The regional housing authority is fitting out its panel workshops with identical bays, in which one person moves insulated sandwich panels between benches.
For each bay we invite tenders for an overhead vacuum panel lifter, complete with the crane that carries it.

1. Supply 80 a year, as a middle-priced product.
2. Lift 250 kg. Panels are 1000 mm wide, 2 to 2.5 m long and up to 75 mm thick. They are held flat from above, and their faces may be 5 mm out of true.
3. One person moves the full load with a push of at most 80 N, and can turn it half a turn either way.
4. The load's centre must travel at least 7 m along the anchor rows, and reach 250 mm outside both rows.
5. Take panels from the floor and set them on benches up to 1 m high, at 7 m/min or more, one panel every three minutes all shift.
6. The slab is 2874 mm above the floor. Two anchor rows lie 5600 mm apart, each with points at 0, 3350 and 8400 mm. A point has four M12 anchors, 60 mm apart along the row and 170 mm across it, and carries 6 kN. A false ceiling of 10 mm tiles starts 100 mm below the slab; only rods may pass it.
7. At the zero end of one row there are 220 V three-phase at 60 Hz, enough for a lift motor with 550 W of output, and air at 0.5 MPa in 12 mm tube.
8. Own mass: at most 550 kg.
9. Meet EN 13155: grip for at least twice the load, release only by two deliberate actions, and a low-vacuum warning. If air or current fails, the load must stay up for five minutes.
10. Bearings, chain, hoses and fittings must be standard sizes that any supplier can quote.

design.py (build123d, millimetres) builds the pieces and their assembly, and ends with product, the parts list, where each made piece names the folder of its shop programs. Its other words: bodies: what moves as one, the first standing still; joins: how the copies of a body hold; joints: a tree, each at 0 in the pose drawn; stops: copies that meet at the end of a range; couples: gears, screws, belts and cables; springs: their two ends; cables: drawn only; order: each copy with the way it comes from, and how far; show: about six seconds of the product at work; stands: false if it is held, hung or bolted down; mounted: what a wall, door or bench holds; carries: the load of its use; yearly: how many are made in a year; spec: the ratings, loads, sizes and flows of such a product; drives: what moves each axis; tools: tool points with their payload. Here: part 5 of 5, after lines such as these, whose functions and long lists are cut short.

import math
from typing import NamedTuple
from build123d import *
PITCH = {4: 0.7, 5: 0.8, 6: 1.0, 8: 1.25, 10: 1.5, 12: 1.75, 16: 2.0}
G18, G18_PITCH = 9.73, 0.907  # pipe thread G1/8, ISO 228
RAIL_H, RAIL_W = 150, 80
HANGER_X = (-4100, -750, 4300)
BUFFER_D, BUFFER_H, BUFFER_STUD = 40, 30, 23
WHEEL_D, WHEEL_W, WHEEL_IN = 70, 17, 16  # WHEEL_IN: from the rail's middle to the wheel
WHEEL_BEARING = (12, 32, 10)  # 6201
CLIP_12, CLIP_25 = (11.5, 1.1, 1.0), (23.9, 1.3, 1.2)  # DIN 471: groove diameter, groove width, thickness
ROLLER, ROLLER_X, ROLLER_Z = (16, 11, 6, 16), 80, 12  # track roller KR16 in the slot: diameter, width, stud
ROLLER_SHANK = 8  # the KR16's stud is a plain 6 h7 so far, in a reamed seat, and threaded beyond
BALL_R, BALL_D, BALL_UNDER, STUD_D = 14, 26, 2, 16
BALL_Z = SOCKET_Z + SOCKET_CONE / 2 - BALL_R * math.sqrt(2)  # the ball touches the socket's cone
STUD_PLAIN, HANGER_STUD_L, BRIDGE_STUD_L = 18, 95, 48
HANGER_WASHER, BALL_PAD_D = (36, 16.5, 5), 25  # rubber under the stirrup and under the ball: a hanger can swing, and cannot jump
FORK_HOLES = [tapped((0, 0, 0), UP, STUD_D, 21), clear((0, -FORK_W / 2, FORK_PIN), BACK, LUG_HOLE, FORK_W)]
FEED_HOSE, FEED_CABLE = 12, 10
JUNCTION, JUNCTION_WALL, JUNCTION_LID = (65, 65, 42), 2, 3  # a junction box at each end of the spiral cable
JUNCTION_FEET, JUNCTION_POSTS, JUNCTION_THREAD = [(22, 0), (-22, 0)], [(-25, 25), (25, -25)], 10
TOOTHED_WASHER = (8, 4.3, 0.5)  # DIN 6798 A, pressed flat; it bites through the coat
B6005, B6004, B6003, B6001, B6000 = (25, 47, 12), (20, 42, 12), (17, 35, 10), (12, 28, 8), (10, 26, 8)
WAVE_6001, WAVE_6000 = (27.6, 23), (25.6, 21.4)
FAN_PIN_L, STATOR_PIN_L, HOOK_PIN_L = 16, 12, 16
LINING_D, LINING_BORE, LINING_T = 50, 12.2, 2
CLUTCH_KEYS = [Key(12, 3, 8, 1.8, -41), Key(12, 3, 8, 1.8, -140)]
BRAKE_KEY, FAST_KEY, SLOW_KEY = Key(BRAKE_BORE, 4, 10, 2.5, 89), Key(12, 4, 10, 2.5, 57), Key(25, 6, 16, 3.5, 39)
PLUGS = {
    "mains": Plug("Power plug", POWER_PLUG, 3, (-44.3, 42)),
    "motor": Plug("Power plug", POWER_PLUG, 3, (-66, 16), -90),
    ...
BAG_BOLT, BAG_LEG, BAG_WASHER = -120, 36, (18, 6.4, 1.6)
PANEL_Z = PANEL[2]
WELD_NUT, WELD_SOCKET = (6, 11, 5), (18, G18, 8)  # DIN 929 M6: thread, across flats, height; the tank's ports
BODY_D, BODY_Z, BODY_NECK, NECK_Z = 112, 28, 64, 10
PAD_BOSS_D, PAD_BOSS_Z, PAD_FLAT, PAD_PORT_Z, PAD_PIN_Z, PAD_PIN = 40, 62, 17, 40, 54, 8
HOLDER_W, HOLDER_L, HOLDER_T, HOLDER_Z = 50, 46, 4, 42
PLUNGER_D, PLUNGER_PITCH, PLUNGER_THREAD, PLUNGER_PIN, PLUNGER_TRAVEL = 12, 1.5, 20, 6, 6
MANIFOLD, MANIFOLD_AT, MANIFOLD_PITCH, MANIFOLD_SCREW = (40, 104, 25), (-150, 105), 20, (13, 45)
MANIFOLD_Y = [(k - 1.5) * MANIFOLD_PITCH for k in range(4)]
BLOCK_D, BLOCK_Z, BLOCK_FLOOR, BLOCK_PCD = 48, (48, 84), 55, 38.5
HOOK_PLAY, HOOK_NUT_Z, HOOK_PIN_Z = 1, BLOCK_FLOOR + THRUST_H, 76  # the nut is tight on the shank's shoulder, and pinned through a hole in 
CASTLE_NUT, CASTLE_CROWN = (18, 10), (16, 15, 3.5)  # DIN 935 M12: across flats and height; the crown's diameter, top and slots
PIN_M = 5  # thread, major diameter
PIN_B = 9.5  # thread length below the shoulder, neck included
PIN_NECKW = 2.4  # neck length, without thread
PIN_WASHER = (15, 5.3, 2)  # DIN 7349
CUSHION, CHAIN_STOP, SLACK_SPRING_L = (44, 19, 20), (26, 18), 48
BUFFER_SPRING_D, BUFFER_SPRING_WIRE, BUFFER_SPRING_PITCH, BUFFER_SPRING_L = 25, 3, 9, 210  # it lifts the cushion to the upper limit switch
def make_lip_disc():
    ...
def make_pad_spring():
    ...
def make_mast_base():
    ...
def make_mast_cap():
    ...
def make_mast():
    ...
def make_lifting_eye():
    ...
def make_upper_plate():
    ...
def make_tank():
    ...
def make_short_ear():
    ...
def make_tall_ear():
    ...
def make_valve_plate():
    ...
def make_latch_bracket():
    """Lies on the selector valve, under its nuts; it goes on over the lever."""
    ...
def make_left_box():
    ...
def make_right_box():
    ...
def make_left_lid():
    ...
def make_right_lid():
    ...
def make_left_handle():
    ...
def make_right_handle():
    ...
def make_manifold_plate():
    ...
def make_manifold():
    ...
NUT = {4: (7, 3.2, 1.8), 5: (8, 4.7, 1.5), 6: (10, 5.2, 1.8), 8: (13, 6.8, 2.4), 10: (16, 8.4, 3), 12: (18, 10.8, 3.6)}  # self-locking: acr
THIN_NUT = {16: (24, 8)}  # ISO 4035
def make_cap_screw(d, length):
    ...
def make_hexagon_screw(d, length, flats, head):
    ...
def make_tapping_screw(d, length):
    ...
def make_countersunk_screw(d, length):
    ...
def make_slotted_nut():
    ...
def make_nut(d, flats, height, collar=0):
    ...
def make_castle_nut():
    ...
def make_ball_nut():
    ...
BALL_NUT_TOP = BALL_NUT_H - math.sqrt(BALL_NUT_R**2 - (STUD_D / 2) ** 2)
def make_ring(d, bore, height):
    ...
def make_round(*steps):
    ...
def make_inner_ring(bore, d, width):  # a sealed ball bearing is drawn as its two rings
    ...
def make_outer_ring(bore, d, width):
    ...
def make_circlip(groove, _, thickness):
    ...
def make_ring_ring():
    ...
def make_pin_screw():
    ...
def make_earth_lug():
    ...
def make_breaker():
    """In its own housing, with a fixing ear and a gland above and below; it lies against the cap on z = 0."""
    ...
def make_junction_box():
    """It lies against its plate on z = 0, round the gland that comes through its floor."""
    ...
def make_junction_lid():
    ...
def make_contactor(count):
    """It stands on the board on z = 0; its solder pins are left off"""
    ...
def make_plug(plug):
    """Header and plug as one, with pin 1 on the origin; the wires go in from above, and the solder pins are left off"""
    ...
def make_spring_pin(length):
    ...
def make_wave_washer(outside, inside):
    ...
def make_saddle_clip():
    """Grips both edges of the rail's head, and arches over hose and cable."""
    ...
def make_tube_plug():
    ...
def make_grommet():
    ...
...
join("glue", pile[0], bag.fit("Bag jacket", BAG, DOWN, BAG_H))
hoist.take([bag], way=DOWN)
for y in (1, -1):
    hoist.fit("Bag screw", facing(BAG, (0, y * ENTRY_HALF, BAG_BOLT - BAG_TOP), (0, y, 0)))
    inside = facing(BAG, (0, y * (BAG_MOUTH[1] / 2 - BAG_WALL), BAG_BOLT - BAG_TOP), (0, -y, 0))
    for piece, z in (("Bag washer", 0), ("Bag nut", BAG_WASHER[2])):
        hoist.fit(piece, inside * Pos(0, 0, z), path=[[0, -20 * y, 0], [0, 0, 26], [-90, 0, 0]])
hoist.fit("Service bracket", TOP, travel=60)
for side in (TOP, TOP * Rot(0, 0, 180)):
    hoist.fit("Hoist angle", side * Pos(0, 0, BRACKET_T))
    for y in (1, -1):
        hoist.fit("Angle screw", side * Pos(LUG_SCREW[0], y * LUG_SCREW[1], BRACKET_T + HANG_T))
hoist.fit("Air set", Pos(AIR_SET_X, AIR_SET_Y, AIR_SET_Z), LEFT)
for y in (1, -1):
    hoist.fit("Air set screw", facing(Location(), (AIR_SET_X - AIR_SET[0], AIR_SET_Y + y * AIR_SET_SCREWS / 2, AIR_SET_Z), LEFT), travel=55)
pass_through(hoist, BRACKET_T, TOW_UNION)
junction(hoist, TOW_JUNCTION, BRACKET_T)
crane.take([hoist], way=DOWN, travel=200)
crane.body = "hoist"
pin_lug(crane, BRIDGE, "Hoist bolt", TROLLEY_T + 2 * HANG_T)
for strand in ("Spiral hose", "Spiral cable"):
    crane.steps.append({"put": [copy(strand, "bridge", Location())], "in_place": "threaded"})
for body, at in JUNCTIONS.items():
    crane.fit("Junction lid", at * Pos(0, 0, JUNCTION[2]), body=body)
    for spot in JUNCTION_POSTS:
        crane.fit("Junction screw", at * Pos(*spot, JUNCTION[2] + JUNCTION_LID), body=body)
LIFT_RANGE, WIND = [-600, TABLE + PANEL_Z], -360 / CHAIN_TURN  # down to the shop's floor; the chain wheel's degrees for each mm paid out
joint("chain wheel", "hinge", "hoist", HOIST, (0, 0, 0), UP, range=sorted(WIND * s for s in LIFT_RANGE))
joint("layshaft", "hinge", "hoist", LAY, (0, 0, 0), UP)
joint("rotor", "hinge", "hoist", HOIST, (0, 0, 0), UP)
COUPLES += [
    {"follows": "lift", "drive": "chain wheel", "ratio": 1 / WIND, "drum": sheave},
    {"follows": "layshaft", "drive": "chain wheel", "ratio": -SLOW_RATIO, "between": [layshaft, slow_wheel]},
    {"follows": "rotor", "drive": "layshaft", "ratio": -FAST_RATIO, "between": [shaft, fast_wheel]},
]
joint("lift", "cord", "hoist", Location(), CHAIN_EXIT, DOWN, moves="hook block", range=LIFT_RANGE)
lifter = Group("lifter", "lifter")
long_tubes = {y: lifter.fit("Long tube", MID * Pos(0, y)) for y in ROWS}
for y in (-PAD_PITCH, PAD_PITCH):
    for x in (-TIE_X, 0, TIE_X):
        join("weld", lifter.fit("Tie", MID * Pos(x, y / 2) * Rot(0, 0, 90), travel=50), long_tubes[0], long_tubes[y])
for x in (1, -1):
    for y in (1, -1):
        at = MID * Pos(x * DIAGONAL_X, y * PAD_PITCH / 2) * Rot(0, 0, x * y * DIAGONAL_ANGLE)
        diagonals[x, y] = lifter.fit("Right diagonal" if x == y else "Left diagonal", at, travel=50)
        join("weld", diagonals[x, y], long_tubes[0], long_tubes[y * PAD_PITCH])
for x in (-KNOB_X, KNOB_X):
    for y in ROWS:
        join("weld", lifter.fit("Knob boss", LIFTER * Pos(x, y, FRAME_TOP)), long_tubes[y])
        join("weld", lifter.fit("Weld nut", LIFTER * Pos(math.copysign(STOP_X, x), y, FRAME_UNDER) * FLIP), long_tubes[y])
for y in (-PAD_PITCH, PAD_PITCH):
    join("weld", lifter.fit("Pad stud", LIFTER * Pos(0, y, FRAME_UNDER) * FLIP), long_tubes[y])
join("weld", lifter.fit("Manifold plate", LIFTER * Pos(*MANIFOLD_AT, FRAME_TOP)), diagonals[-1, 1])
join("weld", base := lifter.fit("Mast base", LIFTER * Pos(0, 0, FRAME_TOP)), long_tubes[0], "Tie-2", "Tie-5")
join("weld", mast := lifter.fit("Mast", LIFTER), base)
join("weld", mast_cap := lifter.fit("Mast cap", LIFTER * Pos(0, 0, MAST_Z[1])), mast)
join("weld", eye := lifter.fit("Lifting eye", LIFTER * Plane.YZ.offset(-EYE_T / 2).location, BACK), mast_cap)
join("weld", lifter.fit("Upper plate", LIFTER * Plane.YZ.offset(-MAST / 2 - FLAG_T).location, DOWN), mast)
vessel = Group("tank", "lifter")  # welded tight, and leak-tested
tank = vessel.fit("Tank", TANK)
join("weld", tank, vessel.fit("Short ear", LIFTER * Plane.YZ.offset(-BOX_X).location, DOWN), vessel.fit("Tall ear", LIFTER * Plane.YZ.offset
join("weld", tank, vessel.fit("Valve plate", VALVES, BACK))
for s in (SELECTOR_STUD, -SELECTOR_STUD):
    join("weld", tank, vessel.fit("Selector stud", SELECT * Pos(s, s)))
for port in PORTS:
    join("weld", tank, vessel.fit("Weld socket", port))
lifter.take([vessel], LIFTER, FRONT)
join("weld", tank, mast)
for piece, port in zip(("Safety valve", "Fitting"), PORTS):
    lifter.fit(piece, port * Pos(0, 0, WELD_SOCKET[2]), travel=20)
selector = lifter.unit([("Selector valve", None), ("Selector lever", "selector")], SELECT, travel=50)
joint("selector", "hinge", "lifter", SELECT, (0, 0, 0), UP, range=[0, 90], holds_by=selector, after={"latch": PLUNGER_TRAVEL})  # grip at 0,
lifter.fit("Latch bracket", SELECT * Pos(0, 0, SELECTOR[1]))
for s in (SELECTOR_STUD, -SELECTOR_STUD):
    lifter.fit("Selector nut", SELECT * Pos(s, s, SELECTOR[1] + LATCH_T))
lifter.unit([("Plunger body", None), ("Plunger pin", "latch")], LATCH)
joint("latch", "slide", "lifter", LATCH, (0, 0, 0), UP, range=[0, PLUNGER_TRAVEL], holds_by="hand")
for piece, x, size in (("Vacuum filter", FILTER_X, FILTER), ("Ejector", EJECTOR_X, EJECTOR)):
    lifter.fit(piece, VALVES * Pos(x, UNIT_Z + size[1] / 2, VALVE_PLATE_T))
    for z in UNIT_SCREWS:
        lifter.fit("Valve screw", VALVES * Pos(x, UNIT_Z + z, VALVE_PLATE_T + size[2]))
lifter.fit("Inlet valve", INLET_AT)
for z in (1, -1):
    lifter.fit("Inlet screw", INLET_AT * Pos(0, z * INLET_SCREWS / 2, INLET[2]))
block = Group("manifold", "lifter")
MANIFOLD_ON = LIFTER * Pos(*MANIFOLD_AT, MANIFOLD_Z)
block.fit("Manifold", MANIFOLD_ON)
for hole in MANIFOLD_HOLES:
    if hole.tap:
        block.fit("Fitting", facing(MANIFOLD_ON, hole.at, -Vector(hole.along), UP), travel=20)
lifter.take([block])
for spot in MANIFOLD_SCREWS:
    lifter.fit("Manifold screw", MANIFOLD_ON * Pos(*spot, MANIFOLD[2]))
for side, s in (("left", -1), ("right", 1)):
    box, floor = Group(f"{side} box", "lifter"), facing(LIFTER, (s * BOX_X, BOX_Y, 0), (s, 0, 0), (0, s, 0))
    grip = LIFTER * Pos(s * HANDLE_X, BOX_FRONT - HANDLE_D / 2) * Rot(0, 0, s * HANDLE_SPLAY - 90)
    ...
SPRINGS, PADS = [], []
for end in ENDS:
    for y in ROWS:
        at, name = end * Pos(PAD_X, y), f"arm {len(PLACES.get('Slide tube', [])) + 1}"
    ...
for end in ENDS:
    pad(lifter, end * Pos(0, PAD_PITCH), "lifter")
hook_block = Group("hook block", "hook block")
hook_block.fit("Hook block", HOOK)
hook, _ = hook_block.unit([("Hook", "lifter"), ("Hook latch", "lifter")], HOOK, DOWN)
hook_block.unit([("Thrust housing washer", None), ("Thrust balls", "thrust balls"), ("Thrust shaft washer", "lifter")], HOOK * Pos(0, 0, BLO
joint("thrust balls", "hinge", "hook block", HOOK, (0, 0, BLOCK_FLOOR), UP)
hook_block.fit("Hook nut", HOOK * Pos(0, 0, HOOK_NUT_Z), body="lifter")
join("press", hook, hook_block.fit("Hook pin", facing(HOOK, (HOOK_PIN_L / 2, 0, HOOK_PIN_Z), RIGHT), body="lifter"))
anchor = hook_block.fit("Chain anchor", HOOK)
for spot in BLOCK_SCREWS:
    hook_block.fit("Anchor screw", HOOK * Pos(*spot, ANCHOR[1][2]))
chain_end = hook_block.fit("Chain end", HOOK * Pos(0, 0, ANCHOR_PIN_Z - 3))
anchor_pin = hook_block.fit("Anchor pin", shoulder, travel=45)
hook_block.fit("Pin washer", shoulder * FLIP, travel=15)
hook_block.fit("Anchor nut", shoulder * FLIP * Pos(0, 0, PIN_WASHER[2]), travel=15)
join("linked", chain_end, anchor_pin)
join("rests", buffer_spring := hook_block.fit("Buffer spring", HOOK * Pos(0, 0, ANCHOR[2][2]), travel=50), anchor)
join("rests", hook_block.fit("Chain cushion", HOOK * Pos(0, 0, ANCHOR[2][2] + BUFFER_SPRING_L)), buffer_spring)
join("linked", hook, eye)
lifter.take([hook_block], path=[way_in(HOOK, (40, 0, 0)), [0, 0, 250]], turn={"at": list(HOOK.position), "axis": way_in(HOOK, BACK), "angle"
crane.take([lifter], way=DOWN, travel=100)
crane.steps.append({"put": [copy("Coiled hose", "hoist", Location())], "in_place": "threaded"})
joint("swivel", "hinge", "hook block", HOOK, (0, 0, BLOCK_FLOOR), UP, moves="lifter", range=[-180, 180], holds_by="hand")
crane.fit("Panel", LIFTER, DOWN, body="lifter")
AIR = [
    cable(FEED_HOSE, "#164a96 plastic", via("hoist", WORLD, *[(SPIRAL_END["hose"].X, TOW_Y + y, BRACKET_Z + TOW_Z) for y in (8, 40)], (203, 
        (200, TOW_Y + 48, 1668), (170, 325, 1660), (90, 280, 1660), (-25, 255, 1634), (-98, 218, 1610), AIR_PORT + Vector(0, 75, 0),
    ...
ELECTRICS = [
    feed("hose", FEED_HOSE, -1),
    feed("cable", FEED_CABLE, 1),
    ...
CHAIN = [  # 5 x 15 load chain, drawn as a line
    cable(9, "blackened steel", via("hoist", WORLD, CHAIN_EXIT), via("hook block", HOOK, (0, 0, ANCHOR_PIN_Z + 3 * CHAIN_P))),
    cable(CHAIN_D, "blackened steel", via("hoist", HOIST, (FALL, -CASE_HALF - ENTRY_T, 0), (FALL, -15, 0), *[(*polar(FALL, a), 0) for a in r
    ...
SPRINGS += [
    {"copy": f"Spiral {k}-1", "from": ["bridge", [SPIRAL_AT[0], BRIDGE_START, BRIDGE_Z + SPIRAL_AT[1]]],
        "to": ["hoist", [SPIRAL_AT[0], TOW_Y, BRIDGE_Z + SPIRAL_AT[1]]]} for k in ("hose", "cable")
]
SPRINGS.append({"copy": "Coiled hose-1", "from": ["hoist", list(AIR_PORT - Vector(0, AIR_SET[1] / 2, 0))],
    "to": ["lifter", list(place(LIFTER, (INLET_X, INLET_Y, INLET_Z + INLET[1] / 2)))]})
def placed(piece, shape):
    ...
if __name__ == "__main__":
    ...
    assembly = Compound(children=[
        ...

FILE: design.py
        *placed("Lip disc", make_lip_disc()),  # Lip disc
        *placed("Pad spring", make_pad_spring()),  # Pad spring
        *placed("Mast base", make_mast_base()),  # Mast base
        *placed("Mast", make_mast()),  # Mast
        *placed("Mast cap", make_mast_cap()),  # Mast cap
        *placed("Lifting eye", make_lifting_eye()),  # Lifting eye
        *placed("Upper plate", make_upper_plate()),  # Upper plate
        *placed("Tank", make_tank()),  # Tank
        *placed("Short ear", make_short_ear()),  # Short ear
        *placed("Tall ear", make_tall_ear()),  # Tall ear
        *placed("Valve plate", make_valve_plate()),  # Valve plate
        *placed("Latch bracket", make_latch_bracket()),  # Latch bracket
        *placed("Left box", make_left_box()),  # Left box
        *placed("Right box", make_right_box()),  # Right box
        *placed("Left lid", make_left_lid()),  # Left lid
        *placed("Right lid", make_right_lid()),  # Right lid
        *placed("Left handle", make_left_handle()),  # Left handle
        *placed("Right handle", make_right_handle()),  # Right handle
        *placed("Manifold plate", make_manifold_plate()),  # Manifold plate
        *placed("Manifold", make_manifold()),  # Manifold
        *placed("Buffer", make_round((8, -BUFFER_STUD, 0), (BUFFER_D, 0, BUFFER_H))),  # Buffer
        *placed("Ball nut", make_ball_nut()),  # Ball nut
        *placed("Hanger washer", make_ring(*HANGER_WASHER)),  # Hanger washer
        *placed("Ball pad", make_round((BALL_PAD_D, 0, BALL_Z - BALL_UNDER - RAIL_H))),  # Ball pad
        *placed("Saddle clip", make_saddle_clip()),  # Saddle clip
        *placed("Roller stud", make_roller_stud()),  # Roller stud
        *placed("Roller", make_roller()),  # Roller
        *placed("Tie screw", make_cap_screw(5, 160)),  # Tie screw
        *placed("Wire eye", make_eye_bolt()),  # Wire eye
        *placed("Bulkhead union", make_union()),  # Bulkhead union
        *placed("Union nut", make_nut(20, 24, 5)),  # Union nut
        *placed("Cable gland", make_gland()),  # Cable gland
        *placed("Circuit breaker", make_breaker()),  # Circuit breaker
        *placed("Junction box", make_junction_box()),  # Junction box
        *placed("Junction lid", make_junction_lid()),  # Junction lid
        *placed("Main contactor", make_contactor(1)),  # Main contactor
        *placed("Reversing contactor", make_contactor(2)),  # Reversing contactor
        *placed("Power plug", make_plug(PLUGS["mains"])),  # Power plug
        *placed("Primary plug", make_plug(PLUGS["primary"])),  # Primary plug
        *placed("Lead plug", make_plug(PLUGS["brake"])),  # Lead plug
        *placed("Control plug", make_plug(PLUGS["pendant"])),  # Control plug
        *placed("Earth lug", make_earth_lug()),  # Earth lug
        *placed("Toothed washer", make_ring(*TOOTHED_WASHER)),  # Toothed washer
        *placed("Bearing circlip", make_ring_ring()),  # Bearing circlip
        *placed("Anchor pin", make_pin_screw()),  # Anchor pin
        *placed("Pin washer", make_ring(*PIN_WASHER)),  # Pin washer
        *placed("Clutch nut", make_slotted_nut()),  # Clutch nut
        *placed("Pad nut", make_nut(10, 16, 7, 2)),  # Pad nut
        *placed("Weld nut", make_nut(*WELD_NUT)),  # Weld nut
        *placed("Weld socket", make_ring(*WELD_SOCKET)),  # Weld socket
        *placed("Tail glide", make_tail_glide()),  # Tail glide
        *placed("Tube plug", make_tube_plug()),  # Tube plug
        *placed("Gland nut", make_nut(16, 19, 5)),  # Gland nut
        *placed("Axle circlip", make_circlip(*CLIP_12)),  # Axle circlip
        *placed("Wheel circlip", make_circlip(*CLIP_25)),  # Wheel circlip
        *placed("Slow key", make_key(SLOW_KEY)),  # Slow key
        *placed("Fast key", make_key(FAST_KEY)),  # Fast key
        *placed("Brake key", make_key(BRAKE_KEY)),  # Brake key
        *placed("Clutch key", make_key(CLUTCH_KEYS[0])),  # Clutch key
        *placed("Clutch lining", make_ring(LINING_D, LINING_BORE, LINING_T)),  # Clutch lining
        *placed("Disc spring", make_disc_spring()),  # Disc spring
        *placed("Stator", make_stator()),  # Stator
        *placed("Rotor", make_rotor()),  # Rotor
        *placed("Brake body", make_brake_body()),  # Brake body
        *placed("Brake armature", make_brake_armature()),  # Brake armature
        *placed("Brake disc", make_brake_disc()),  # Brake disc
        *placed("Transformer", make_transformer()),  # Transformer
        *placed("Limit switch", make_limit_switch()),  # Limit switch
        *placed("Chain stop", make_round((CHAIN_STOP[0], 0, CHAIN_STOP[1]))),  # Chain stop
        *placed("Slack spring", make_buffer_spring(SLACK_SPRING_L)),  # Slack spring
        *placed("Chain cushion", make_ring(*CUSHION)),  # Chain cushion
        *placed("Buffer spring", make_buffer_spring(BUFFER_SPRING_L)),  # Buffer spring
        *placed("Fan pin", make_spring_pin(FAN_PIN_L)),  # Fan pin
        *placed("Stator pin", make_spring_pin(STATOR_PIN_L)),  # Stator pin
        *placed("Hook pin", make_spring_pin(HOOK_PIN_L)),  # Hook pin
        *placed("Shaft wave washer", make_wave_washer(*WAVE_6001)),  # Shaft wave washer
        *placed("Layshaft wave washer", make_wave_washer(*WAVE_6000)),  # Layshaft wave washer
        *placed("Bag washer", make_ring(*BAG_WASHER)),  # Bag washer
        *placed("Grommet", make_grommet()),  # Grommet
        *placed("Chain end", make_chain_end()),  # Chain end
        *placed("Air set", make_air_set()),  # Air set
        *placed("Spiral hose", make_spiral("hose", FEED_HOSE)),  # Spiral hose
        *placed("Spiral cable", make_spiral("cable", FEED_CABLE)),  # Spiral cable
        *placed("Coiled hose", make_coiled_hose()),  # Coiled hose
        *placed("Hook", make_hook()),  # Hook
        *placed("Hook latch", make_hook_latch()),  # Hook latch
        *placed("Thrust housing washer", make_thrust_housing_washer()),  # Thrust housing washer
        *placed("Thrust balls", make_thrust_balls()),  # Thrust balls
        *placed("Thrust shaft washer", make_thrust_shaft_washer()),  # Thrust shaft washer
        *placed("Star knob", make_star_knob()),  # Star knob
        *placed("Knob stud", make_round((10, -KNOB[3], 0), (11, 0, KNOB[2]))),  # Knob stud
        *placed("Pad stud", make_round((10, 0, 15))),  # Pad stud
        *placed("Selector stud", make_round((8, 0, 2.5), (5, 2.5, 45))),  # Selector stud
        *placed("Fitting", make_fitting()),  # Fitting
        *placed("Pad plug", make_hexagon_screw(G18, 7, 14, 6)),  # Pad plug
        *placed("Safety valve", make_fitting(42, 20)),  # Safety valve
        *placed("Selector valve", make_selector_body()),  # Selector valve
        *placed("Selector lever", make_selector_lever()),  # Selector lever
        *placed("Plunger body", make_plunger_body()),  # Plunger body
        *placed("Plunger pin", make_plunger_pin()),  # Plunger pin
        *placed("Vacuum alarm", make_vacuum_alarm()),  # Vacuum alarm

        *placed("Vacuum filter", make_vacuum_filter()),  # Vacuum filter
        *placed("Ejector", make_ejector()),  # Ejector
        *placed("Inlet valve", make_inlet_valve()),  # Inlet valve
        *placed("Release valve", make_release_valve()),  # Release valve
        *placed("Vacuum gauge", make_gauge()),  # Vacuum gauge
        *placed("Gauge dial", make_gauge_dial()),  # Gauge dial
        *placed("Gauge glass", make_round((35, 20, 21))),  # Gauge glass
        *placed("Gauge nut", make_nut(14, 17, 4)),  # Gauge nut
        *placed("Pendant", make_pendant()),  # Pendant
        *placed("Push button", make_round((22.2, -10, 5))),  # Push button
        *placed("Stop button", make_round((22.2, -10, 8), (30, 8, 17))),  # Stop button
        *placed("Panel", make_panel()),  # Panel
        *placed("Cap bolt", make_cap_screw(10, 55)),  # Cap bolt
        *placed("Rod screw", make_cap_screw(8, 25)),  # Rod screw
        *placed("Breaker screw", make_cap_screw(4, 12)),  # Breaker screw
        *placed("Earth screw", make_cap_screw(4, 8)),  # Earth screw
        *placed("Joint bolt", make_cap_screw(10, 80)),  # Joint bolt
        *placed("Clamp screw", make_cap_screw(8, 40)),  # Clamp screw
        *placed("Fork bolt", make_cap_screw(12, 50)),  # Fork bolt
        *placed("Hoist bolt", make_cap_screw(12, 40)),  # Hoist bolt
        *placed("Gear cover screw", make_cap_screw(5, 25)),  # Gear cover screw
        *placed("Cover screw", make_cap_screw(4, 50)),  # Cover screw
        *placed("Control box screw", make_cap_screw(4, 10)),  # Control box screw
        *placed("Junction screw", make_cap_screw(4, 10)),  # Junction screw
        *placed("Brake screw", make_cap_screw(4, 45)),  # Brake screw
        *placed("Transformer screw", make_cap_screw(4, 10)),  # Transformer screw
        *placed("End cover screw", make_cap_screw(5, 40)),  # End cover screw
        *placed("Entry screw", make_cap_screw(5, 12)),  # Entry screw
        *placed("Bag screw", make_cap_screw(6, 16)),  # Bag screw
        *placed("Angle screw", make_cap_screw(6, 25)),  # Angle screw
        *placed("Air set screw", make_cap_screw(5, 50)),  # Air set screw
        *placed("Anchor screw", make_cap_screw(5, 20)),  # Anchor screw
        *placed("Valve screw", make_cap_screw(4, 35)),  # Valve screw
        *placed("Inlet screw", make_cap_screw(4, 30)),  # Inlet screw
        *placed("Manifold screw", make_cap_screw(5, 30)),  # Manifold screw
        *placed("Pendant screw", make_cap_screw(4, 45)),  # Pendant screw
        *placed("Release screw", make_cap_screw(5, 35)),  # Release screw
        *placed("Alarm screw", make_cap_screw(5, 35)),  # Alarm screw
        *placed("Box screw", make_cap_screw(5, 8)),  # Box screw
        *placed("Stop screw", make_cap_screw(6, 12)),  # Stop screw
        *placed("Rail nut", make_nut(10, *NUT[10])),  # Rail nut
        *placed("Buffer nut", make_nut(8, *NUT[8])),  # Buffer nut
        *placed("Selector nut", make_nut(5, *NUT[5])),  # Selector nut
        *placed("Anchor nut", make_nut(5, *NUT[5])),  # Anchor nut
        *placed("Pendant nut", make_nut(4, *NUT[4])),  # Pendant nut
        *placed("Bag nut", make_nut(6, *NUT[6])),  # Bag nut
        *placed("Pin nut", make_nut(12, *NUT[12])),  # Pin nut
        *placed("Hook nut", make_castle_nut()),  # Hook nut
        *placed("Stud nut", make_nut(16, *THIN_NUT[16])),  # Stud nut
        *placed("Disc screw", make_countersunk_screw(4, 10)),  # Disc screw
        *placed("Pad bolt", make_hexagon_screw(10, 50, 16, 6.4)),  # Pad bolt
        *placed("Lid screw", make_tapping_screw(3.5, 9.5)),  # Lid screw
        *placed("Control lid screw", make_tapping_screw(3.5, 13)),  # Control lid screw
        *placed("Board screw", make_tapping_screw(2.9, 9.5)),  # Board screw
        *placed("Guide pin", make_round((4, 0, 32))),  # Guide pin
        *placed("Dowel", make_round((5, 0, 20))),  # Dowel
        *placed("Pad pin", make_round((PAD_PIN, 0, HOLDER_W))),  # Pad pin
        *placed("Bearing 6201 inner ring", make_inner_ring(*WHEEL_BEARING)),  # Bearing 6201 inner ring
        *placed("Bearing 6201 outer ring", make_outer_ring(*WHEEL_BEARING)),  # Bearing 6201 outer ring
        *placed("Bearing 6005 inner ring", make_inner_ring(*B6005)),  # Bearing 6005 inner ring
        *placed("Bearing 6005 outer ring", make_outer_ring(*B6005)),  # Bearing 6005 outer ring
        *placed("Bearing 6004 inner ring", make_inner_ring(*B6004)),  # Bearing 6004 inner ring
        *placed("Bearing 6004 outer ring", make_outer_ring(*B6004)),  # Bearing 6004 outer ring
        *placed("Bearing 6003 inner ring", make_inner_ring(*B6003)),  # Bearing 6003 inner ring
        *placed("Bearing 6003 outer ring", make_outer_ring(*B6003)),  # Bearing 6003 outer ring
        *placed("Bearing 6001 inner ring", make_inner_ring(*B6001)),  # Bearing 6001 inner ring
        *placed("Bearing 6001 outer ring", make_outer_ring(*B6001)),  # Bearing 6001 outer ring
        *placed("Bearing 6000 inner ring", make_inner_ring(*B6000)),  # Bearing 6000 inner ring
        *placed("Bearing 6000 outer ring", make_outer_ring(*B6000)),  # Bearing 6000 outer ring
    ])


def male(d, start, end, pitch=None):
    return {"male": True, "d": d, "pitch": pitch or PITCH[d], "from": [0, 0, start], "to": [0, 0, end]}


def female(d, start, end, pitch=None):
    return {**male(d, start, end, pitch), "male": False}


def made(folder, material, finish, thread=None):
    return {"folder": folder, "material": material, "finish": finish, **({"threads": [thread]} if thread else {})}


def bought(name, material, finish, grams, thread=None, **more):
    return {"bought": name, "material": material, "finish": finish, "grams": grams, **({"threads": [thread]} if thread else {}), **more}


S235, S355, DC01, CASE_STEEL, ALUMINIUM, ACETAL = "mild steel S235", "structural steel S355", "steel DC01", "case-hardening steel 16MnCr5", "aluminium 6061-T6", "acetal (POM)"
RED, BLUE, GREEN, ORANGE, DARK, ZINC, SPIRAL = "#8e1424 paint", "#1f74d0 paint", "#2a9a1a paint", "#d8401c paint", "#23282b paint", "zinc steel", "#164a96 plastic"
MOTOR = "built-in three-phase induction motor, 4 poles, 220 V 60 Hz, 550 W at 30% duty, 1660 rpm, with a thermal contact (NC, 130 C) in its winding, on leads of its own"
BRAKE = "spring-applied brake 6 N m, 24 V, bore 11, 87 x 36.3"
HOOK_NAME, THRUST_NAME, KNOB_NAME = "forged shank hook with latch, 500 kg", "thrust ball bearing 51102, 15 x 28 x 9", "star knob 50, M10x20 stud, DIN 6336"
SELECTOR_NAME = "rotary hand valve, 3 positions with detent (grip, off, blow-off), 8 mm tube"
GAUGE_NAME, PENDANT_NAME = "panel vacuum gauge 40, -1 to 0 bar, 8 mm tube", "pendant station, interlocked up and down, emergency stop, 24 V 3 A, IP65"
ROLLER_NAME = "stud-type track roller KR16, 16 x 11, M6"
PLUNGER_NAME = "index plunger M12x1.5, pin 6, travel 6, no rest position"
CONTACTOR_NAME = "mini contactor with solder pins, 9 A AC-3, 2.2 kW at 230 V, makes 110 A, coil 24 V DC 3 W"
JUNCTION_INSERTS = [{**female(4, 0, 0), "from": [*p, JUNCTION[2]], "to": [*p, JUNCTION[2] - JUNCTION_THREAD]} for p in JUNCTION_POSTS]
PAYLOAD = 250


def pushed(joint_name, body, way):
    """A move along a rail."""
    return {joint_name: way, **{wheel: math.degrees(2 * way / WHEEL_D) for wheel in WHEELS[body]}}


product = {
    "name": "Overhead vacuum panel lifter",
    "yearly": 80,
    "pieces": {
        "Rail half": made("rail_half", S355, RED),
        "Long rail half": made("long_rail_half", S355, RED),
        "Tail rail half": made("tail_rail_half", S355, RED),
        "Joint sleeve": made("joint_sleeve", S235, RED),
        "End cap": made("end_cap", S355, RED),
        "Outrigger cap": made("outrigger_cap", S355, ZINC),
        "Feed cap": made("feed_cap", S355, ZINC),
        "Stop rod": made("stop_rod", S235, "blackened steel"),
        "Long stop rod": made("long_stop_rod", S235, DARK),
        "Clamp half": made("clamp_half", S235, ZINC),
        "Hanger stud": made("hanger_stud", "steel C45", ZINC, male(16, STUD_PLAIN, HANGER_STUD_L)),
        "Bridge stud": made("bridge_stud", "steel C45", ZINC, male(16, STUD_PLAIN, BRIDGE_STUD_L)),
        "Ceiling plate": made("ceiling_plate", S235, ZINC),
        "Bridge fork": made("bridge_fork", S235, "blackened steel", female(16, 0, FORK_HOLES[0].tap)),
        "Trolley plate": made("trolley_plate", S355, DARK),
        "Axle": made("axle", "steel C45", "blackened steel"),
        "Wheel": made("wheel", ACETAL, "white plastic"),
        "Cable slider": made("cable_slider", ACETAL, "black plastic"),
        "Hoist housing": made("hoist_housing", ALUMINIUM, ORANGE),
        "Gear cover": made("gear_cover", ALUMINIUM, ORANGE),
        "Friction plate": made("friction_plate", "stainless steel 430", "steel"),
        "Cover gasket": made("cover_gasket", "foam", "black rubber"),
        "End cover": made("end_cover", "PA12", ORANGE),
        "Motor flange": made("motor_flange", ALUMINIUM, DARK),
        "Motor housing": made("motor_housing", "aluminium 6063-T6", DARK),
        "End shield": made("end_shield", ALUMINIUM, "aluminium"),
        "Fan": made("fan", "PA12", "black plastic"),
        "Fan cowl": made("fan_cowl", "PA12", "dark grey plastic"),
        "Motor shaft": made("motor_shaft", CASE_STEEL, "steel"),
        "Layshaft": made("layshaft", CASE_STEEL, "steel"),
        "Fast wheel": made("fast_wheel", CASE_STEEL, "steel"),
        "Slow wheel": made("slow_wheel", CASE_STEEL, "steel"),
        "Chain wheel": made("chain_wheel", CASE_STEEL, "steel"),
        "Clutch plate": made("clutch_plate", "steel C45", "steel"),
        "Clutch sleeve": made("clutch_sleeve", "steel C45", "steel"),
        "Chain guide": made("chain_guide", ACETAL, "black plastic"),
        "Control box": made("control_box", "PA12", "dark grey plastic"),
        "Control lid": made("control_lid", "PA12", "dark grey plastic"),
        "Relay board": made("relay_board", "FR4", "green plastic"),
        "Entry plate": made("entry_plate", S235, DARK),
        "Chain bag": made("chain_bag", "PA12", "#2a3fa0 plastic"),
        "Bag jacket": made("bag_jacket", "foam", "black rubber"),
        "Hoist angle": made("hoist_angle", S355, DARK),
        "Service bracket": made("service_bracket", S235, DARK),
        "Hook block": made("hook_block", "steel C45", "blackened steel"),
        "Chain anchor": made("chain_anchor", "alloy steel 42CrMo4", "blackened steel"),
        "Long tube": made("long_tube", S355, BLUE),
        "Tie": made("tie", S235, BLUE),
        "Right diagonal": made("right_diagonal", S235, BLUE),
        "Left diagonal": made("left_diagonal", S235, BLUE),
        "Knob boss": made("knob_boss", S235, BLUE),
        "Slide tube": made("slide_tube", ALUMINIUM, "aluminium"),
        "Tube spacer": made("tube_spacer", ALUMINIUM, "aluminium"),
        "Holder shim": made("holder_shim", S235, ZINC),
        "Pad holder": made("pad_holder", S235, ZINC),
        "Pad body": made("pad_body", ALUMINIUM, "aluminium"),
        "Pad lip": made("pad_lip", "rubber NBR", "black rubber"),
        "Lip disc": made("lip_disc", S355, ZINC),
        "Pad spring": made("pad_spring", "stainless steel 304", "steel"),
        "Mast base": made("mast_base", S235, BLUE),
        "Mast": made("mast", S235, BLUE),
        "Mast cap": made("mast_cap", S235, BLUE),
        "Lifting eye": made("lifting_eye", S355, BLUE),
        "Upper plate": made("upper_plate", S235, BLUE),
        "Tank": made("tank", S235, BLUE),
        "Short ear": made("short_ear", S235, BLUE),
        "Tall ear": made("tall_ear", S235, BLUE),
        "Valve plate": made("valve_plate", S235, BLUE),
        "Latch bracket": made("latch_bracket", S235, "blackened steel"),
        "Left box": made("left_box", S235, GREEN),
        "Right box": made("right_box", S235, GREEN),
        "Left lid": made("left_lid", DC01, GREEN),
        "Right lid": made("right_lid", DC01, GREEN),
        "Left handle": made("left_handle", S235, GREEN),
        "Right handle": made("right_handle", S235, GREEN),
        "Manifold plate": made("manifold_plate", S235, BLUE),
        "Manifold": made("manifold", ALUMINIUM, "aluminium"),
        "Buffer": bought("rubber bump stop 40 x 30, M8 x 23 stud", "rubber NR", "black rubber", 68, male(8, 0, -BUFFER_STUD)),
        "Ball nut": bought("ball-seat nut M16", "steel", ZINC, 55, female(16, -13, BALL_NUT_TOP)),
        "Hanger washer": bought("rubber washer 16.5 x 36 x 5", "rubber NBR", "black rubber", 5),
        "Ball pad": bought("rubber disc 25 x 4", "rubber NBR", "black rubber", 2),
        "Saddle clip": bought("spring-steel saddle clip for a 32 x 4 flange, 25 wide", "spring steel", ZINC, 16, flexible=True),
        "Roller stud": bought(ROLLER_NAME, "bearing steel", "blackened steel", 10, male(ROLLER[2], -ROLLER_SHANK, -ROLLER[3])),
        "Roller": bought(ROLLER_NAME, "bearing steel", "steel", 9),
        "Tie screw": bought("motor through-bolt M5 x 160, hexagon socket, 8.8", "steel", ZINC, 26, male(5, -130, -160)),
        "Wire eye": bought("eye bolt M8 x 20", "steel", ZINC, 40, male(8, 0, -20)),
        "Bulkhead union": bought("bulkhead push-in union, 12 mm tube, M20 x 1.5", "brass", "nickel", 55, male(20, 0, -UNION[2], 1.5)),
        "Union nut": bought("panel nut M20 x 1.5", "brass", "nickel", 8, female(20, 0, 5, 1.5)),
        "Cable gland": bought("cable gland M16 x 1.5, long thread", "PA6", "black plastic", 7, male(16, 0, -GLAND_THREAD, 1.5)),
        "Circuit breaker": bought("motor-protective circuit breaker, 3 poles, 2.5 to 4 A, in an insulated IP55 housing with glands", "PC", "light grey plastic", 520),
        "Junction box": bought("junction box 65 x 65 x 42, IP55, with a 4-pole terminal block, 2.5 mm2, 400 V 24 A", "PC", "black plastic", 55, threads=JUNCTION_INSERTS),
        "Junction lid": bought("lid for junction box 65 x 65", "PC", "black plastic", 15),
        "Main contactor": bought(f"3-pole {CONTACTOR_NAME}, 1 make contact", "PA66, copper and iron", "light grey plastic", 225),
        "Reversing contactor": bought(f"mechanically interlocked reversing pair of {CONTACTOR_NAME}, 1 break contact each", "PA66, copper and iron", "light grey plastic", 480),
        "Power plug": bought("board header with coded screw plug, 3 poles, 7.62 pitch, 630 V 16 A", "PA66 and brass", "green plastic", 8),
        "Primary plug": bought("board header with coded screw plug, 2 poles, 7.62 pitch, 630 V 16 A", "PA66 and brass", "green plastic", 5.5),
        "Lead plug": bought("board header with coded screw plug, 2 poles, 3.81 pitch, 160 V 8 A", "PA66 and brass", "green plastic", 2.2),
        "Control plug": bought("board header with coded screw plug, 4 poles, 3.81 pitch, 160 V 8 A", "PA66 and brass", "green plastic", 4.2),
        "Earth lug": bought("insulated crimp ring terminal for M4, 1.5 mm2", "copper", "nickel", 0.7),
        "Toothed washer": bought("toothed lock washer DIN 6798 A M4", "spring steel", ZINC, 0.14),
        "Bearing circlip": bought("internal circlip DIN 472 32 x 1.2", "spring steel", "blackened steel", 2.2, flexible=True),
        "Anchor pin": bought("shoulder screw ISO 7379 6 x 30, M5, 12.9", "alloy steel", "blackened steel", 10, male(PIN_M, -PIN_NECKW, -PIN_B)),
        "Pin washer": bought("thick washer DIN 7349 M5, 5.3 x 15 x 2", "steel", ZINC, 2.4),
        "Clutch nut": bought("self-locking slotted nut GUK M12 x 1, 21 x 7.6", "steel", ZINC, 10, female(12, 0, 5, 1)),
        "Pad nut": bought("all-metal lock nut ISO 7042 M10", "steel", ZINC, 10, female(10, 0, 9)),
        "Weld nut": bought("hexagon weld nut DIN 929 M6", "mild steel S235", BLUE, 3, female(6, 0, WELD_NUT[2])),
        "Weld socket": bought("weld-on threaded boss G1/8, 18 x 8", "mild steel S235", BLUE, 11, female(G18, 0, WELD_SOCKET[2], G18_PITCH)),
        "Tail glide": bought("push-in glide clip 16 x 1.7, for a 6 mm hole in a 4 mm wall", "PA6", "white plastic", 0.5),
        "Tube plug": bought("ribbed plug for square tube 32 x 32, wall 3 to 4", "LDPE", "black plastic", 5.5),
        "Gland nut": bought("gland lock nut M16 x 1.5", "PA6", "black plastic", 1.3, female(16, 0, 5, 1.5)),
        "Axle circlip": bought("shaft circlip DIN 471 12 x 1", "spring steel", "blackened steel", 0.5, flexible=True),
        "Wheel circlip": bought("shaft circlip DIN 471 25 x 1.2", "spring steel", "blackened steel", 2, flexible=True),
        "Slow key": bought("parallel key DIN6885 A 6 x 6 x 16", "steel C45", "steel", 4.1),
        "Fast key": bought("parallel key DIN6885 A 4 x 4 x 10", "steel C45", "steel", 1.1),
        "Brake key": bought("parallel key DIN6885 A 4 x 4 x 10", "steel C45", "steel", 1.1),
        "Clutch key": bought("parallel key DIN6885 A 3 x 3 x 8", "steel C45", "steel", 0.5),
        "Clutch lining": bought("clutch friction disc 50 x 12.2 x 2", "phenolic laminate", "brown plastic", 7),
        "Disc spring": bought("disc spring DIN 2093 C, 25 x 12.2 x 0.7, 600 N", "spring steel", "blackened steel", 2, flexible=True),
        "Stator": bought(MOTOR, "electrical steel and copper", "copper", 3400),
        "Rotor": bought(MOTOR, "electrical steel and aluminium", "steel", 1350),
        "Brake body": bought(BRAKE, "steel", ZINC, 613),
        "Brake armature": bought(BRAKE, "steel", "steel", 207),
        "Brake disc": bought(BRAKE, "steel and linings", "black plastic", 80),
        "Transformer": bought("potted control transformer 220 V to 28 V, 32 VA at 30% duty, with thermal fuse", "iron, copper and resin", "blue plastic", 330),
        "Limit switch": bought("plunger limit switch M8, 1 NC, 24 V 1 A, IP67", "stainless steel", "steel", 16, male(8, 0, -11)),
        "Chain stop": bought("clamp-on chain end stop, for 5 mm chain", "steel", ZINC, 65),
        "Slack spring": bought("chain buffer spring 25 x 3 x 48, for 5 mm chain", "spring steel", "blackened steel", 25),
        "Chain cushion": bought("chain cushion 44 x 19 x 20", "rubber NR", "black rubber", 28),
        "Buffer spring": bought("chain buffer spring 25 x 3 x 210, for 5 mm chain", "spring steel", "blackened steel", 90),
        "Fan pin": bought("slotted spring pin ISO 8752 3 x 16, heavy duty, 6.32 kN", "spring steel", "blackened steel", 0.5, flexible=True),
        "Stator pin": bought("slotted spring pin ISO 8752 3 x 12, heavy duty, 6.32 kN", "spring steel", "blackened steel", 0.4, flexible=True),
        "Hook pin": bought("slotted spring pin ISO 8752 3 x 16, heavy duty, 6.32 kN", "spring steel", "blackened steel", 0.5, flexible=True),
        "Shaft wave washer": bought("wave spring washer for bearing 6001, 27.6 x 23 x 0.3, 40 N", "spring steel", "steel", 0.43, flexible=True),
        "Layshaft wave washer": bought("wave spring washer for bearing 6000, 25.6 x 21.4 x 0.3, 40 N", "spring steel", "steel", 0.37, flexible=True),
        "Bag washer": bought("large washer ISO 7093 M6, 6.4 x 18 x 1.6", "steel", ZINC, 2.8),
        "Grommet": bought("snap-in nylon grommet, 12 mm hole, 9.5 bore, 3 mm wall", "PA6", "black plastic", 0.4, flexible=True),
        "Chain end": bought("hoist chain EN 818-7 T 5 x 15, 500 kg", "alloy steel", "blackened steel", 24),
        "Air set": bought("air filter-regulator with mist filter, G1/4, 0.5 MPa", "aluminium", "grey paint", 480),
        "Spiral hose": bought("spiral air hose 12 x 9, 8.9 m", "TPU", SPIRAL, 530, flexible=True),
        "Spiral cable": bought("spiral cable 4 x 1.5 mm2, 8.9 m", "TPU", SPIRAL, 1160, flexible=True),
        "Coiled hose": bought("coiled air hose 8 x 5, 7.5 m", "TPU", "#e8b80c plastic", 280, flexible=True),
        "Hook": bought(HOOK_NAME, "alloy steel", "blackened steel", 360, male(12, HOOK_NUT_Z, BLOCK_Z[1] - 4)),
        "Hook latch": bought(HOOK_NAME, "spring steel", ZINC, 1.8, flexible=True),
        "Thrust housing washer": bought(THRUST_NAME, "bearing steel", "steel", 8.9),
        "Thrust balls": bought(THRUST_NAME, "bearing steel", "steel", 6),
        "Thrust shaft washer": bought(THRUST_NAME, "bearing steel", "steel", 9.1),
        "Star knob": bought(KNOB_NAME, "PA6-GF30", "black plastic", 34),
        "Knob stud": bought(KNOB_NAME, "steel", ZINC, 24, male(10, 0, -KNOB[3])),
        "Pad stud": bought("weld stud M10 x 15, ISO 13918", "mild steel S235", "steel", 9, male(10, 2, 15)),
        "Selector stud": bought("weld stud M5 x 45, ISO 13918", "mild steel S235", "steel", 7.5, male(5, 3, 45)),
        "Fitting": bought("push-in pneumatic fitting G1/8, 8 mm tube, straight, 10 bar", "brass", "nickel", 17, male(G18, 0, -6, G18_PITCH)),
        "Pad plug": bought("hexagon plug G1/8 with sealing ring", "brass", "brass", 12, male(G18, 0, -7, G18_PITCH)),
        "Safety valve": bought("vacuum check valve G1/8, 8 mm tube", "brass", "brass", 55, male(G18, 0, -6, G18_PITCH)),
        "Selector valve": bought(SELECTOR_NAME, "aluminium", ORANGE, 230),
        "Selector lever": bought(SELECTOR_NAME, "aluminium", "#d02818 plastic", 120),
        "Plunger body": bought(PLUNGER_NAME, "steel", ZINC, 16, male(PLUNGER_D, -1, -PLUNGER_THREAD, PLUNGER_PITCH)),
        "Plunger pin": bought(PLUNGER_NAME, "steel pin with a PA6 knob", "black plastic", 16),
        "Vacuum alarm": bought("low-vacuum alarm with its own 9 V cell, sounds between -15 and -60 kPa, 95 dB, 8 mm tube in and out", "ABS", "black plastic", 150),
        "Vacuum filter": bought("vacuum filter 30 um, 8 mm tube", "PC", "white plastic", 80),
        "Ejector": bought("vacuum ejector with silencer, 1.5 mm nozzle, -88 kPa, 0.5 MPa, 8 mm tube", "aluminium", "white plastic", 110),
        "Inlet valve": bought("shut-off valve with vent, 8 mm tube, 1 MPa", "aluminium", "aluminium", 70),
        "Release valve": bought("air-piloted 3/2 vacuum valve, normally open, with blow-off throttle, 8 mm tube", "aluminium", "aluminium", 220),
        "Vacuum gauge": bought(GAUGE_NAME, "steel", "black paint", 70, male(14, 0, -18, 1)),
        "Gauge dial": bought(GAUGE_NAME, "aluminium", "white paint", 2),
        "Gauge glass": bought(GAUGE_NAME, "acrylic", "clear", 1.1),
        "Gauge nut": bought("panel nut M14 x 1", "brass", "nickel", 4, female(14, 0, 4, 1)),
        "Pendant": bought(PENDANT_NAME, "PP", "light grey plastic", 260),
        "Push button": bought(PENDANT_NAME, "PP", "black plastic", 12),
        "Stop button": bought(PENDANT_NAME, "PP", "red plastic", 20),
        "Panel": bought("sandwich panel 2100 x 1000 x 75", "steel and foam", "#d9dcc8 paint", 23500, prop=True),
        "Cap bolt": {"bought": "ISO4762 M10x55"},
        "Rod screw": {"bought": "ISO4762 M8x25"},
        "Breaker screw": {"bought": "ISO4762 M4x12"},
        "Earth screw": {"bought": "ISO4762 M4x8"},
        "Joint bolt": {"bought": "ISO4762 M10x80"},
        "Clamp screw": {"bought": "ISO4762 M8x40"},
        "Fork bolt": {"bought": "ISO4762 M12x50"},
        "Hoist bolt": {"bought": "ISO4762 M12x40"},
        "Gear cover screw": {"bought": "ISO4762 M5x25"},
        "Cover screw": {"bought": "ISO4762 M4x50"},
        "Control box screw": {"bought": "ISO4762 M4x10"},
        "Junction screw": {"bought": "ISO4762 M4x10"},
        "Brake screw": {"bought": "ISO4762 M4x45"},
        "Transformer screw": {"bought": "ISO4762 M4x10"},
        "End cover screw": {"bought": "ISO4762 M5x40"},
        "Entry screw": {"bought": "ISO4762 M5x12"},
        "Bag screw": {"bought": "ISO4762 M6x16"},
        "Angle screw": {"bought": "ISO4762 M6x25"},
        "Air set screw": {"bought": "ISO4762 M5x50"},
        "Anchor screw": {"bought": "ISO4762 M5x20"},
        "Valve screw": {"bought": "ISO4762 M4x35"},
        "Inlet screw": {"bought": "ISO4762 M4x30"},
        "Manifold screw": {"bought": "ISO4762 M5x30"},
        "Pendant screw": {"bought": "ISO4762 M4x45"},
        "Release screw": {"bought": "ISO4762 M5x35"},
        "Alarm screw": {"bought": "ISO4762 M5x35"},
        "Box screw": {"bought": "ISO4762 M5x8"},
        "Stop screw": {"bought": "ISO4762 M6x12"},
        "Rail nut": {"bought": "ISO7040 M10"},
        "Buffer nut": {"bought": "ISO7040 M8"},
        "Selector nut": {"bought": "ISO7040 M5"},
        "Anchor nut": {"bought": "ISO7040 M5"},
        "Pendant nut": {"bought": "ISO10511 M4"},
        "Bag nut": {"bought": "ISO7040 M6"},
        "Pin nut": {"bought": "ISO7040 M12"},
        "Hook nut": bought("castle nut DIN 935 M12, class 8", "steel", ZINC, 17, female(12, 0, CASTLE_CROWN[1])),
        "Stud nut": {"bought": "ISO4035 M16"},
        "Disc screw": {"bought": "ISO10642 M4x10"},
        "Pad bolt": {"bought": "ISO4017 M10x50"},
        "Lid screw": {"bought": "TAPPING 3.5x9.5"},
        "Control lid screw": {"bought": "TAPPING 3.5x13"},
        "Board screw": {"bought": "TAPPING 2.9x9.5"},
        "Guide pin": {"bought": "ISO2338 4x32"},
        "Dowel": {"bought": "ISO2338 5x20"},
        "Pad pin": {"bought": "ISO2338 8x50"},
        "Bearing 6201 inner ring": {"bought": "BEARING 6201"},
        "Bearing 6201 outer ring": {"bought": "BEARING 6201"},
        "Bearing 6005 inner ring": {"bought": "BEARING 6005"},
        "Bearing 6005 outer ring": {"bought": "BEARING 6005"},
        "Bearing 6004 inner ring": {"bought": "BEARING 6004"},
        "Bearing 6004 outer ring": {"bought": "BEARING 6004"},
        "Bearing 6003 inner ring": {"bought": "BEARING 6003"},
        "Bearing 6003 outer ring": {"bought": "BEARING 6003"},
        "Bearing 6001 inner ring": {"bought": "BEARING 6001"},
        "Bearing 6001 outer ring": {"bought": "BEARING 6001"},
        "Bearing 6000 inner ring": {"bought": "BEARING 6000"},
        "Bearing 6000 outer ring": {"bought": "BEARING 6000"},
    },
    "bodies": BODIES,
    "joins": JOINS,  # threadlocker on the screws that have no lock nut, and sealant on the pipe threads, are left off
    "joints": JOINTS,
    "stops": STOPS,
    "couples": COUPLES,
    "springs": SPRINGS,

    "cables": CHAIN + AIR + ELECTRICS,
    "order": crane.steps,
    # 3.2 N m x 30 x 0.85 is 81 N m, or 3400 N in the chain, at 8.3 m a minute; the clutch slips at 3600 N.
    # Only the lift is driven: the operator pushes bridge and trolley, and turns the lifter, by its handles.
    "drives": [{"joint": "chain wheel", "by": [stator, rotor], "rated": 81, "peak": 86, "speed": 332, "brake": True}],
    "tools": [{"on": base, "at": [0, 0, PANEL_Z], "payload_kg": PAYLOAD}],
    "carries": [{"on": [p[3] for p in PADS], "newtons": PAYLOAD * 9.81}],
    "show": [
        {"move": {"chain wheel": -400 * WIND}, "seconds": 2},
        {"move": {**pushed("trolley travel", "hoist", 1800), "swivel": 90}, "seconds": 2},
        {"move": {**pushed("bridge travel", "bridge", 1500), "swivel": 180}, "seconds": 2},
        {"move": {"chain wheel": 0}, "seconds": 2},
        {"move": {"latch": PLUNGER_TRAVEL}, "seconds": 0.3},
        {"move": {"selector": 90}, "seconds": 0.5},
    ],
    "stands": False,
    "mounted": [f"Ceiling plate-{n}" for n in range(1, 1 + 2 * len(HANGER_X))],
    "spec": {
        "grams": 455000,
        "volts": 220,
        "watts": 550,
        "flows": [  # vacuum, 0.9 bar under the room's air, from the manifold's inlet to a pad's port, and through a pad to its cup
            {"of": "air", "bar": 0.9, "bore": 5, "in": list(place(MANIFOLD_ON, (0, -MANIFOLD[1] / 2, MANIFOLD[2] / 2))),
                "out": list(place(MANIFOLD_ON, (MANIFOLD[0] / 2, MANIFOLD_Y[0], MANIFOLD[2] / 2)))},
            {"of": "air", "bar": 0.9, "bore": 5, "in": list(place(PADS[0][2], (-PAD_FLAT, 0, PAD_PORT_Z))), "out": list(place(PADS[0][2], (0, 0, NECK_Z + 1)))},
        ],
    },
}
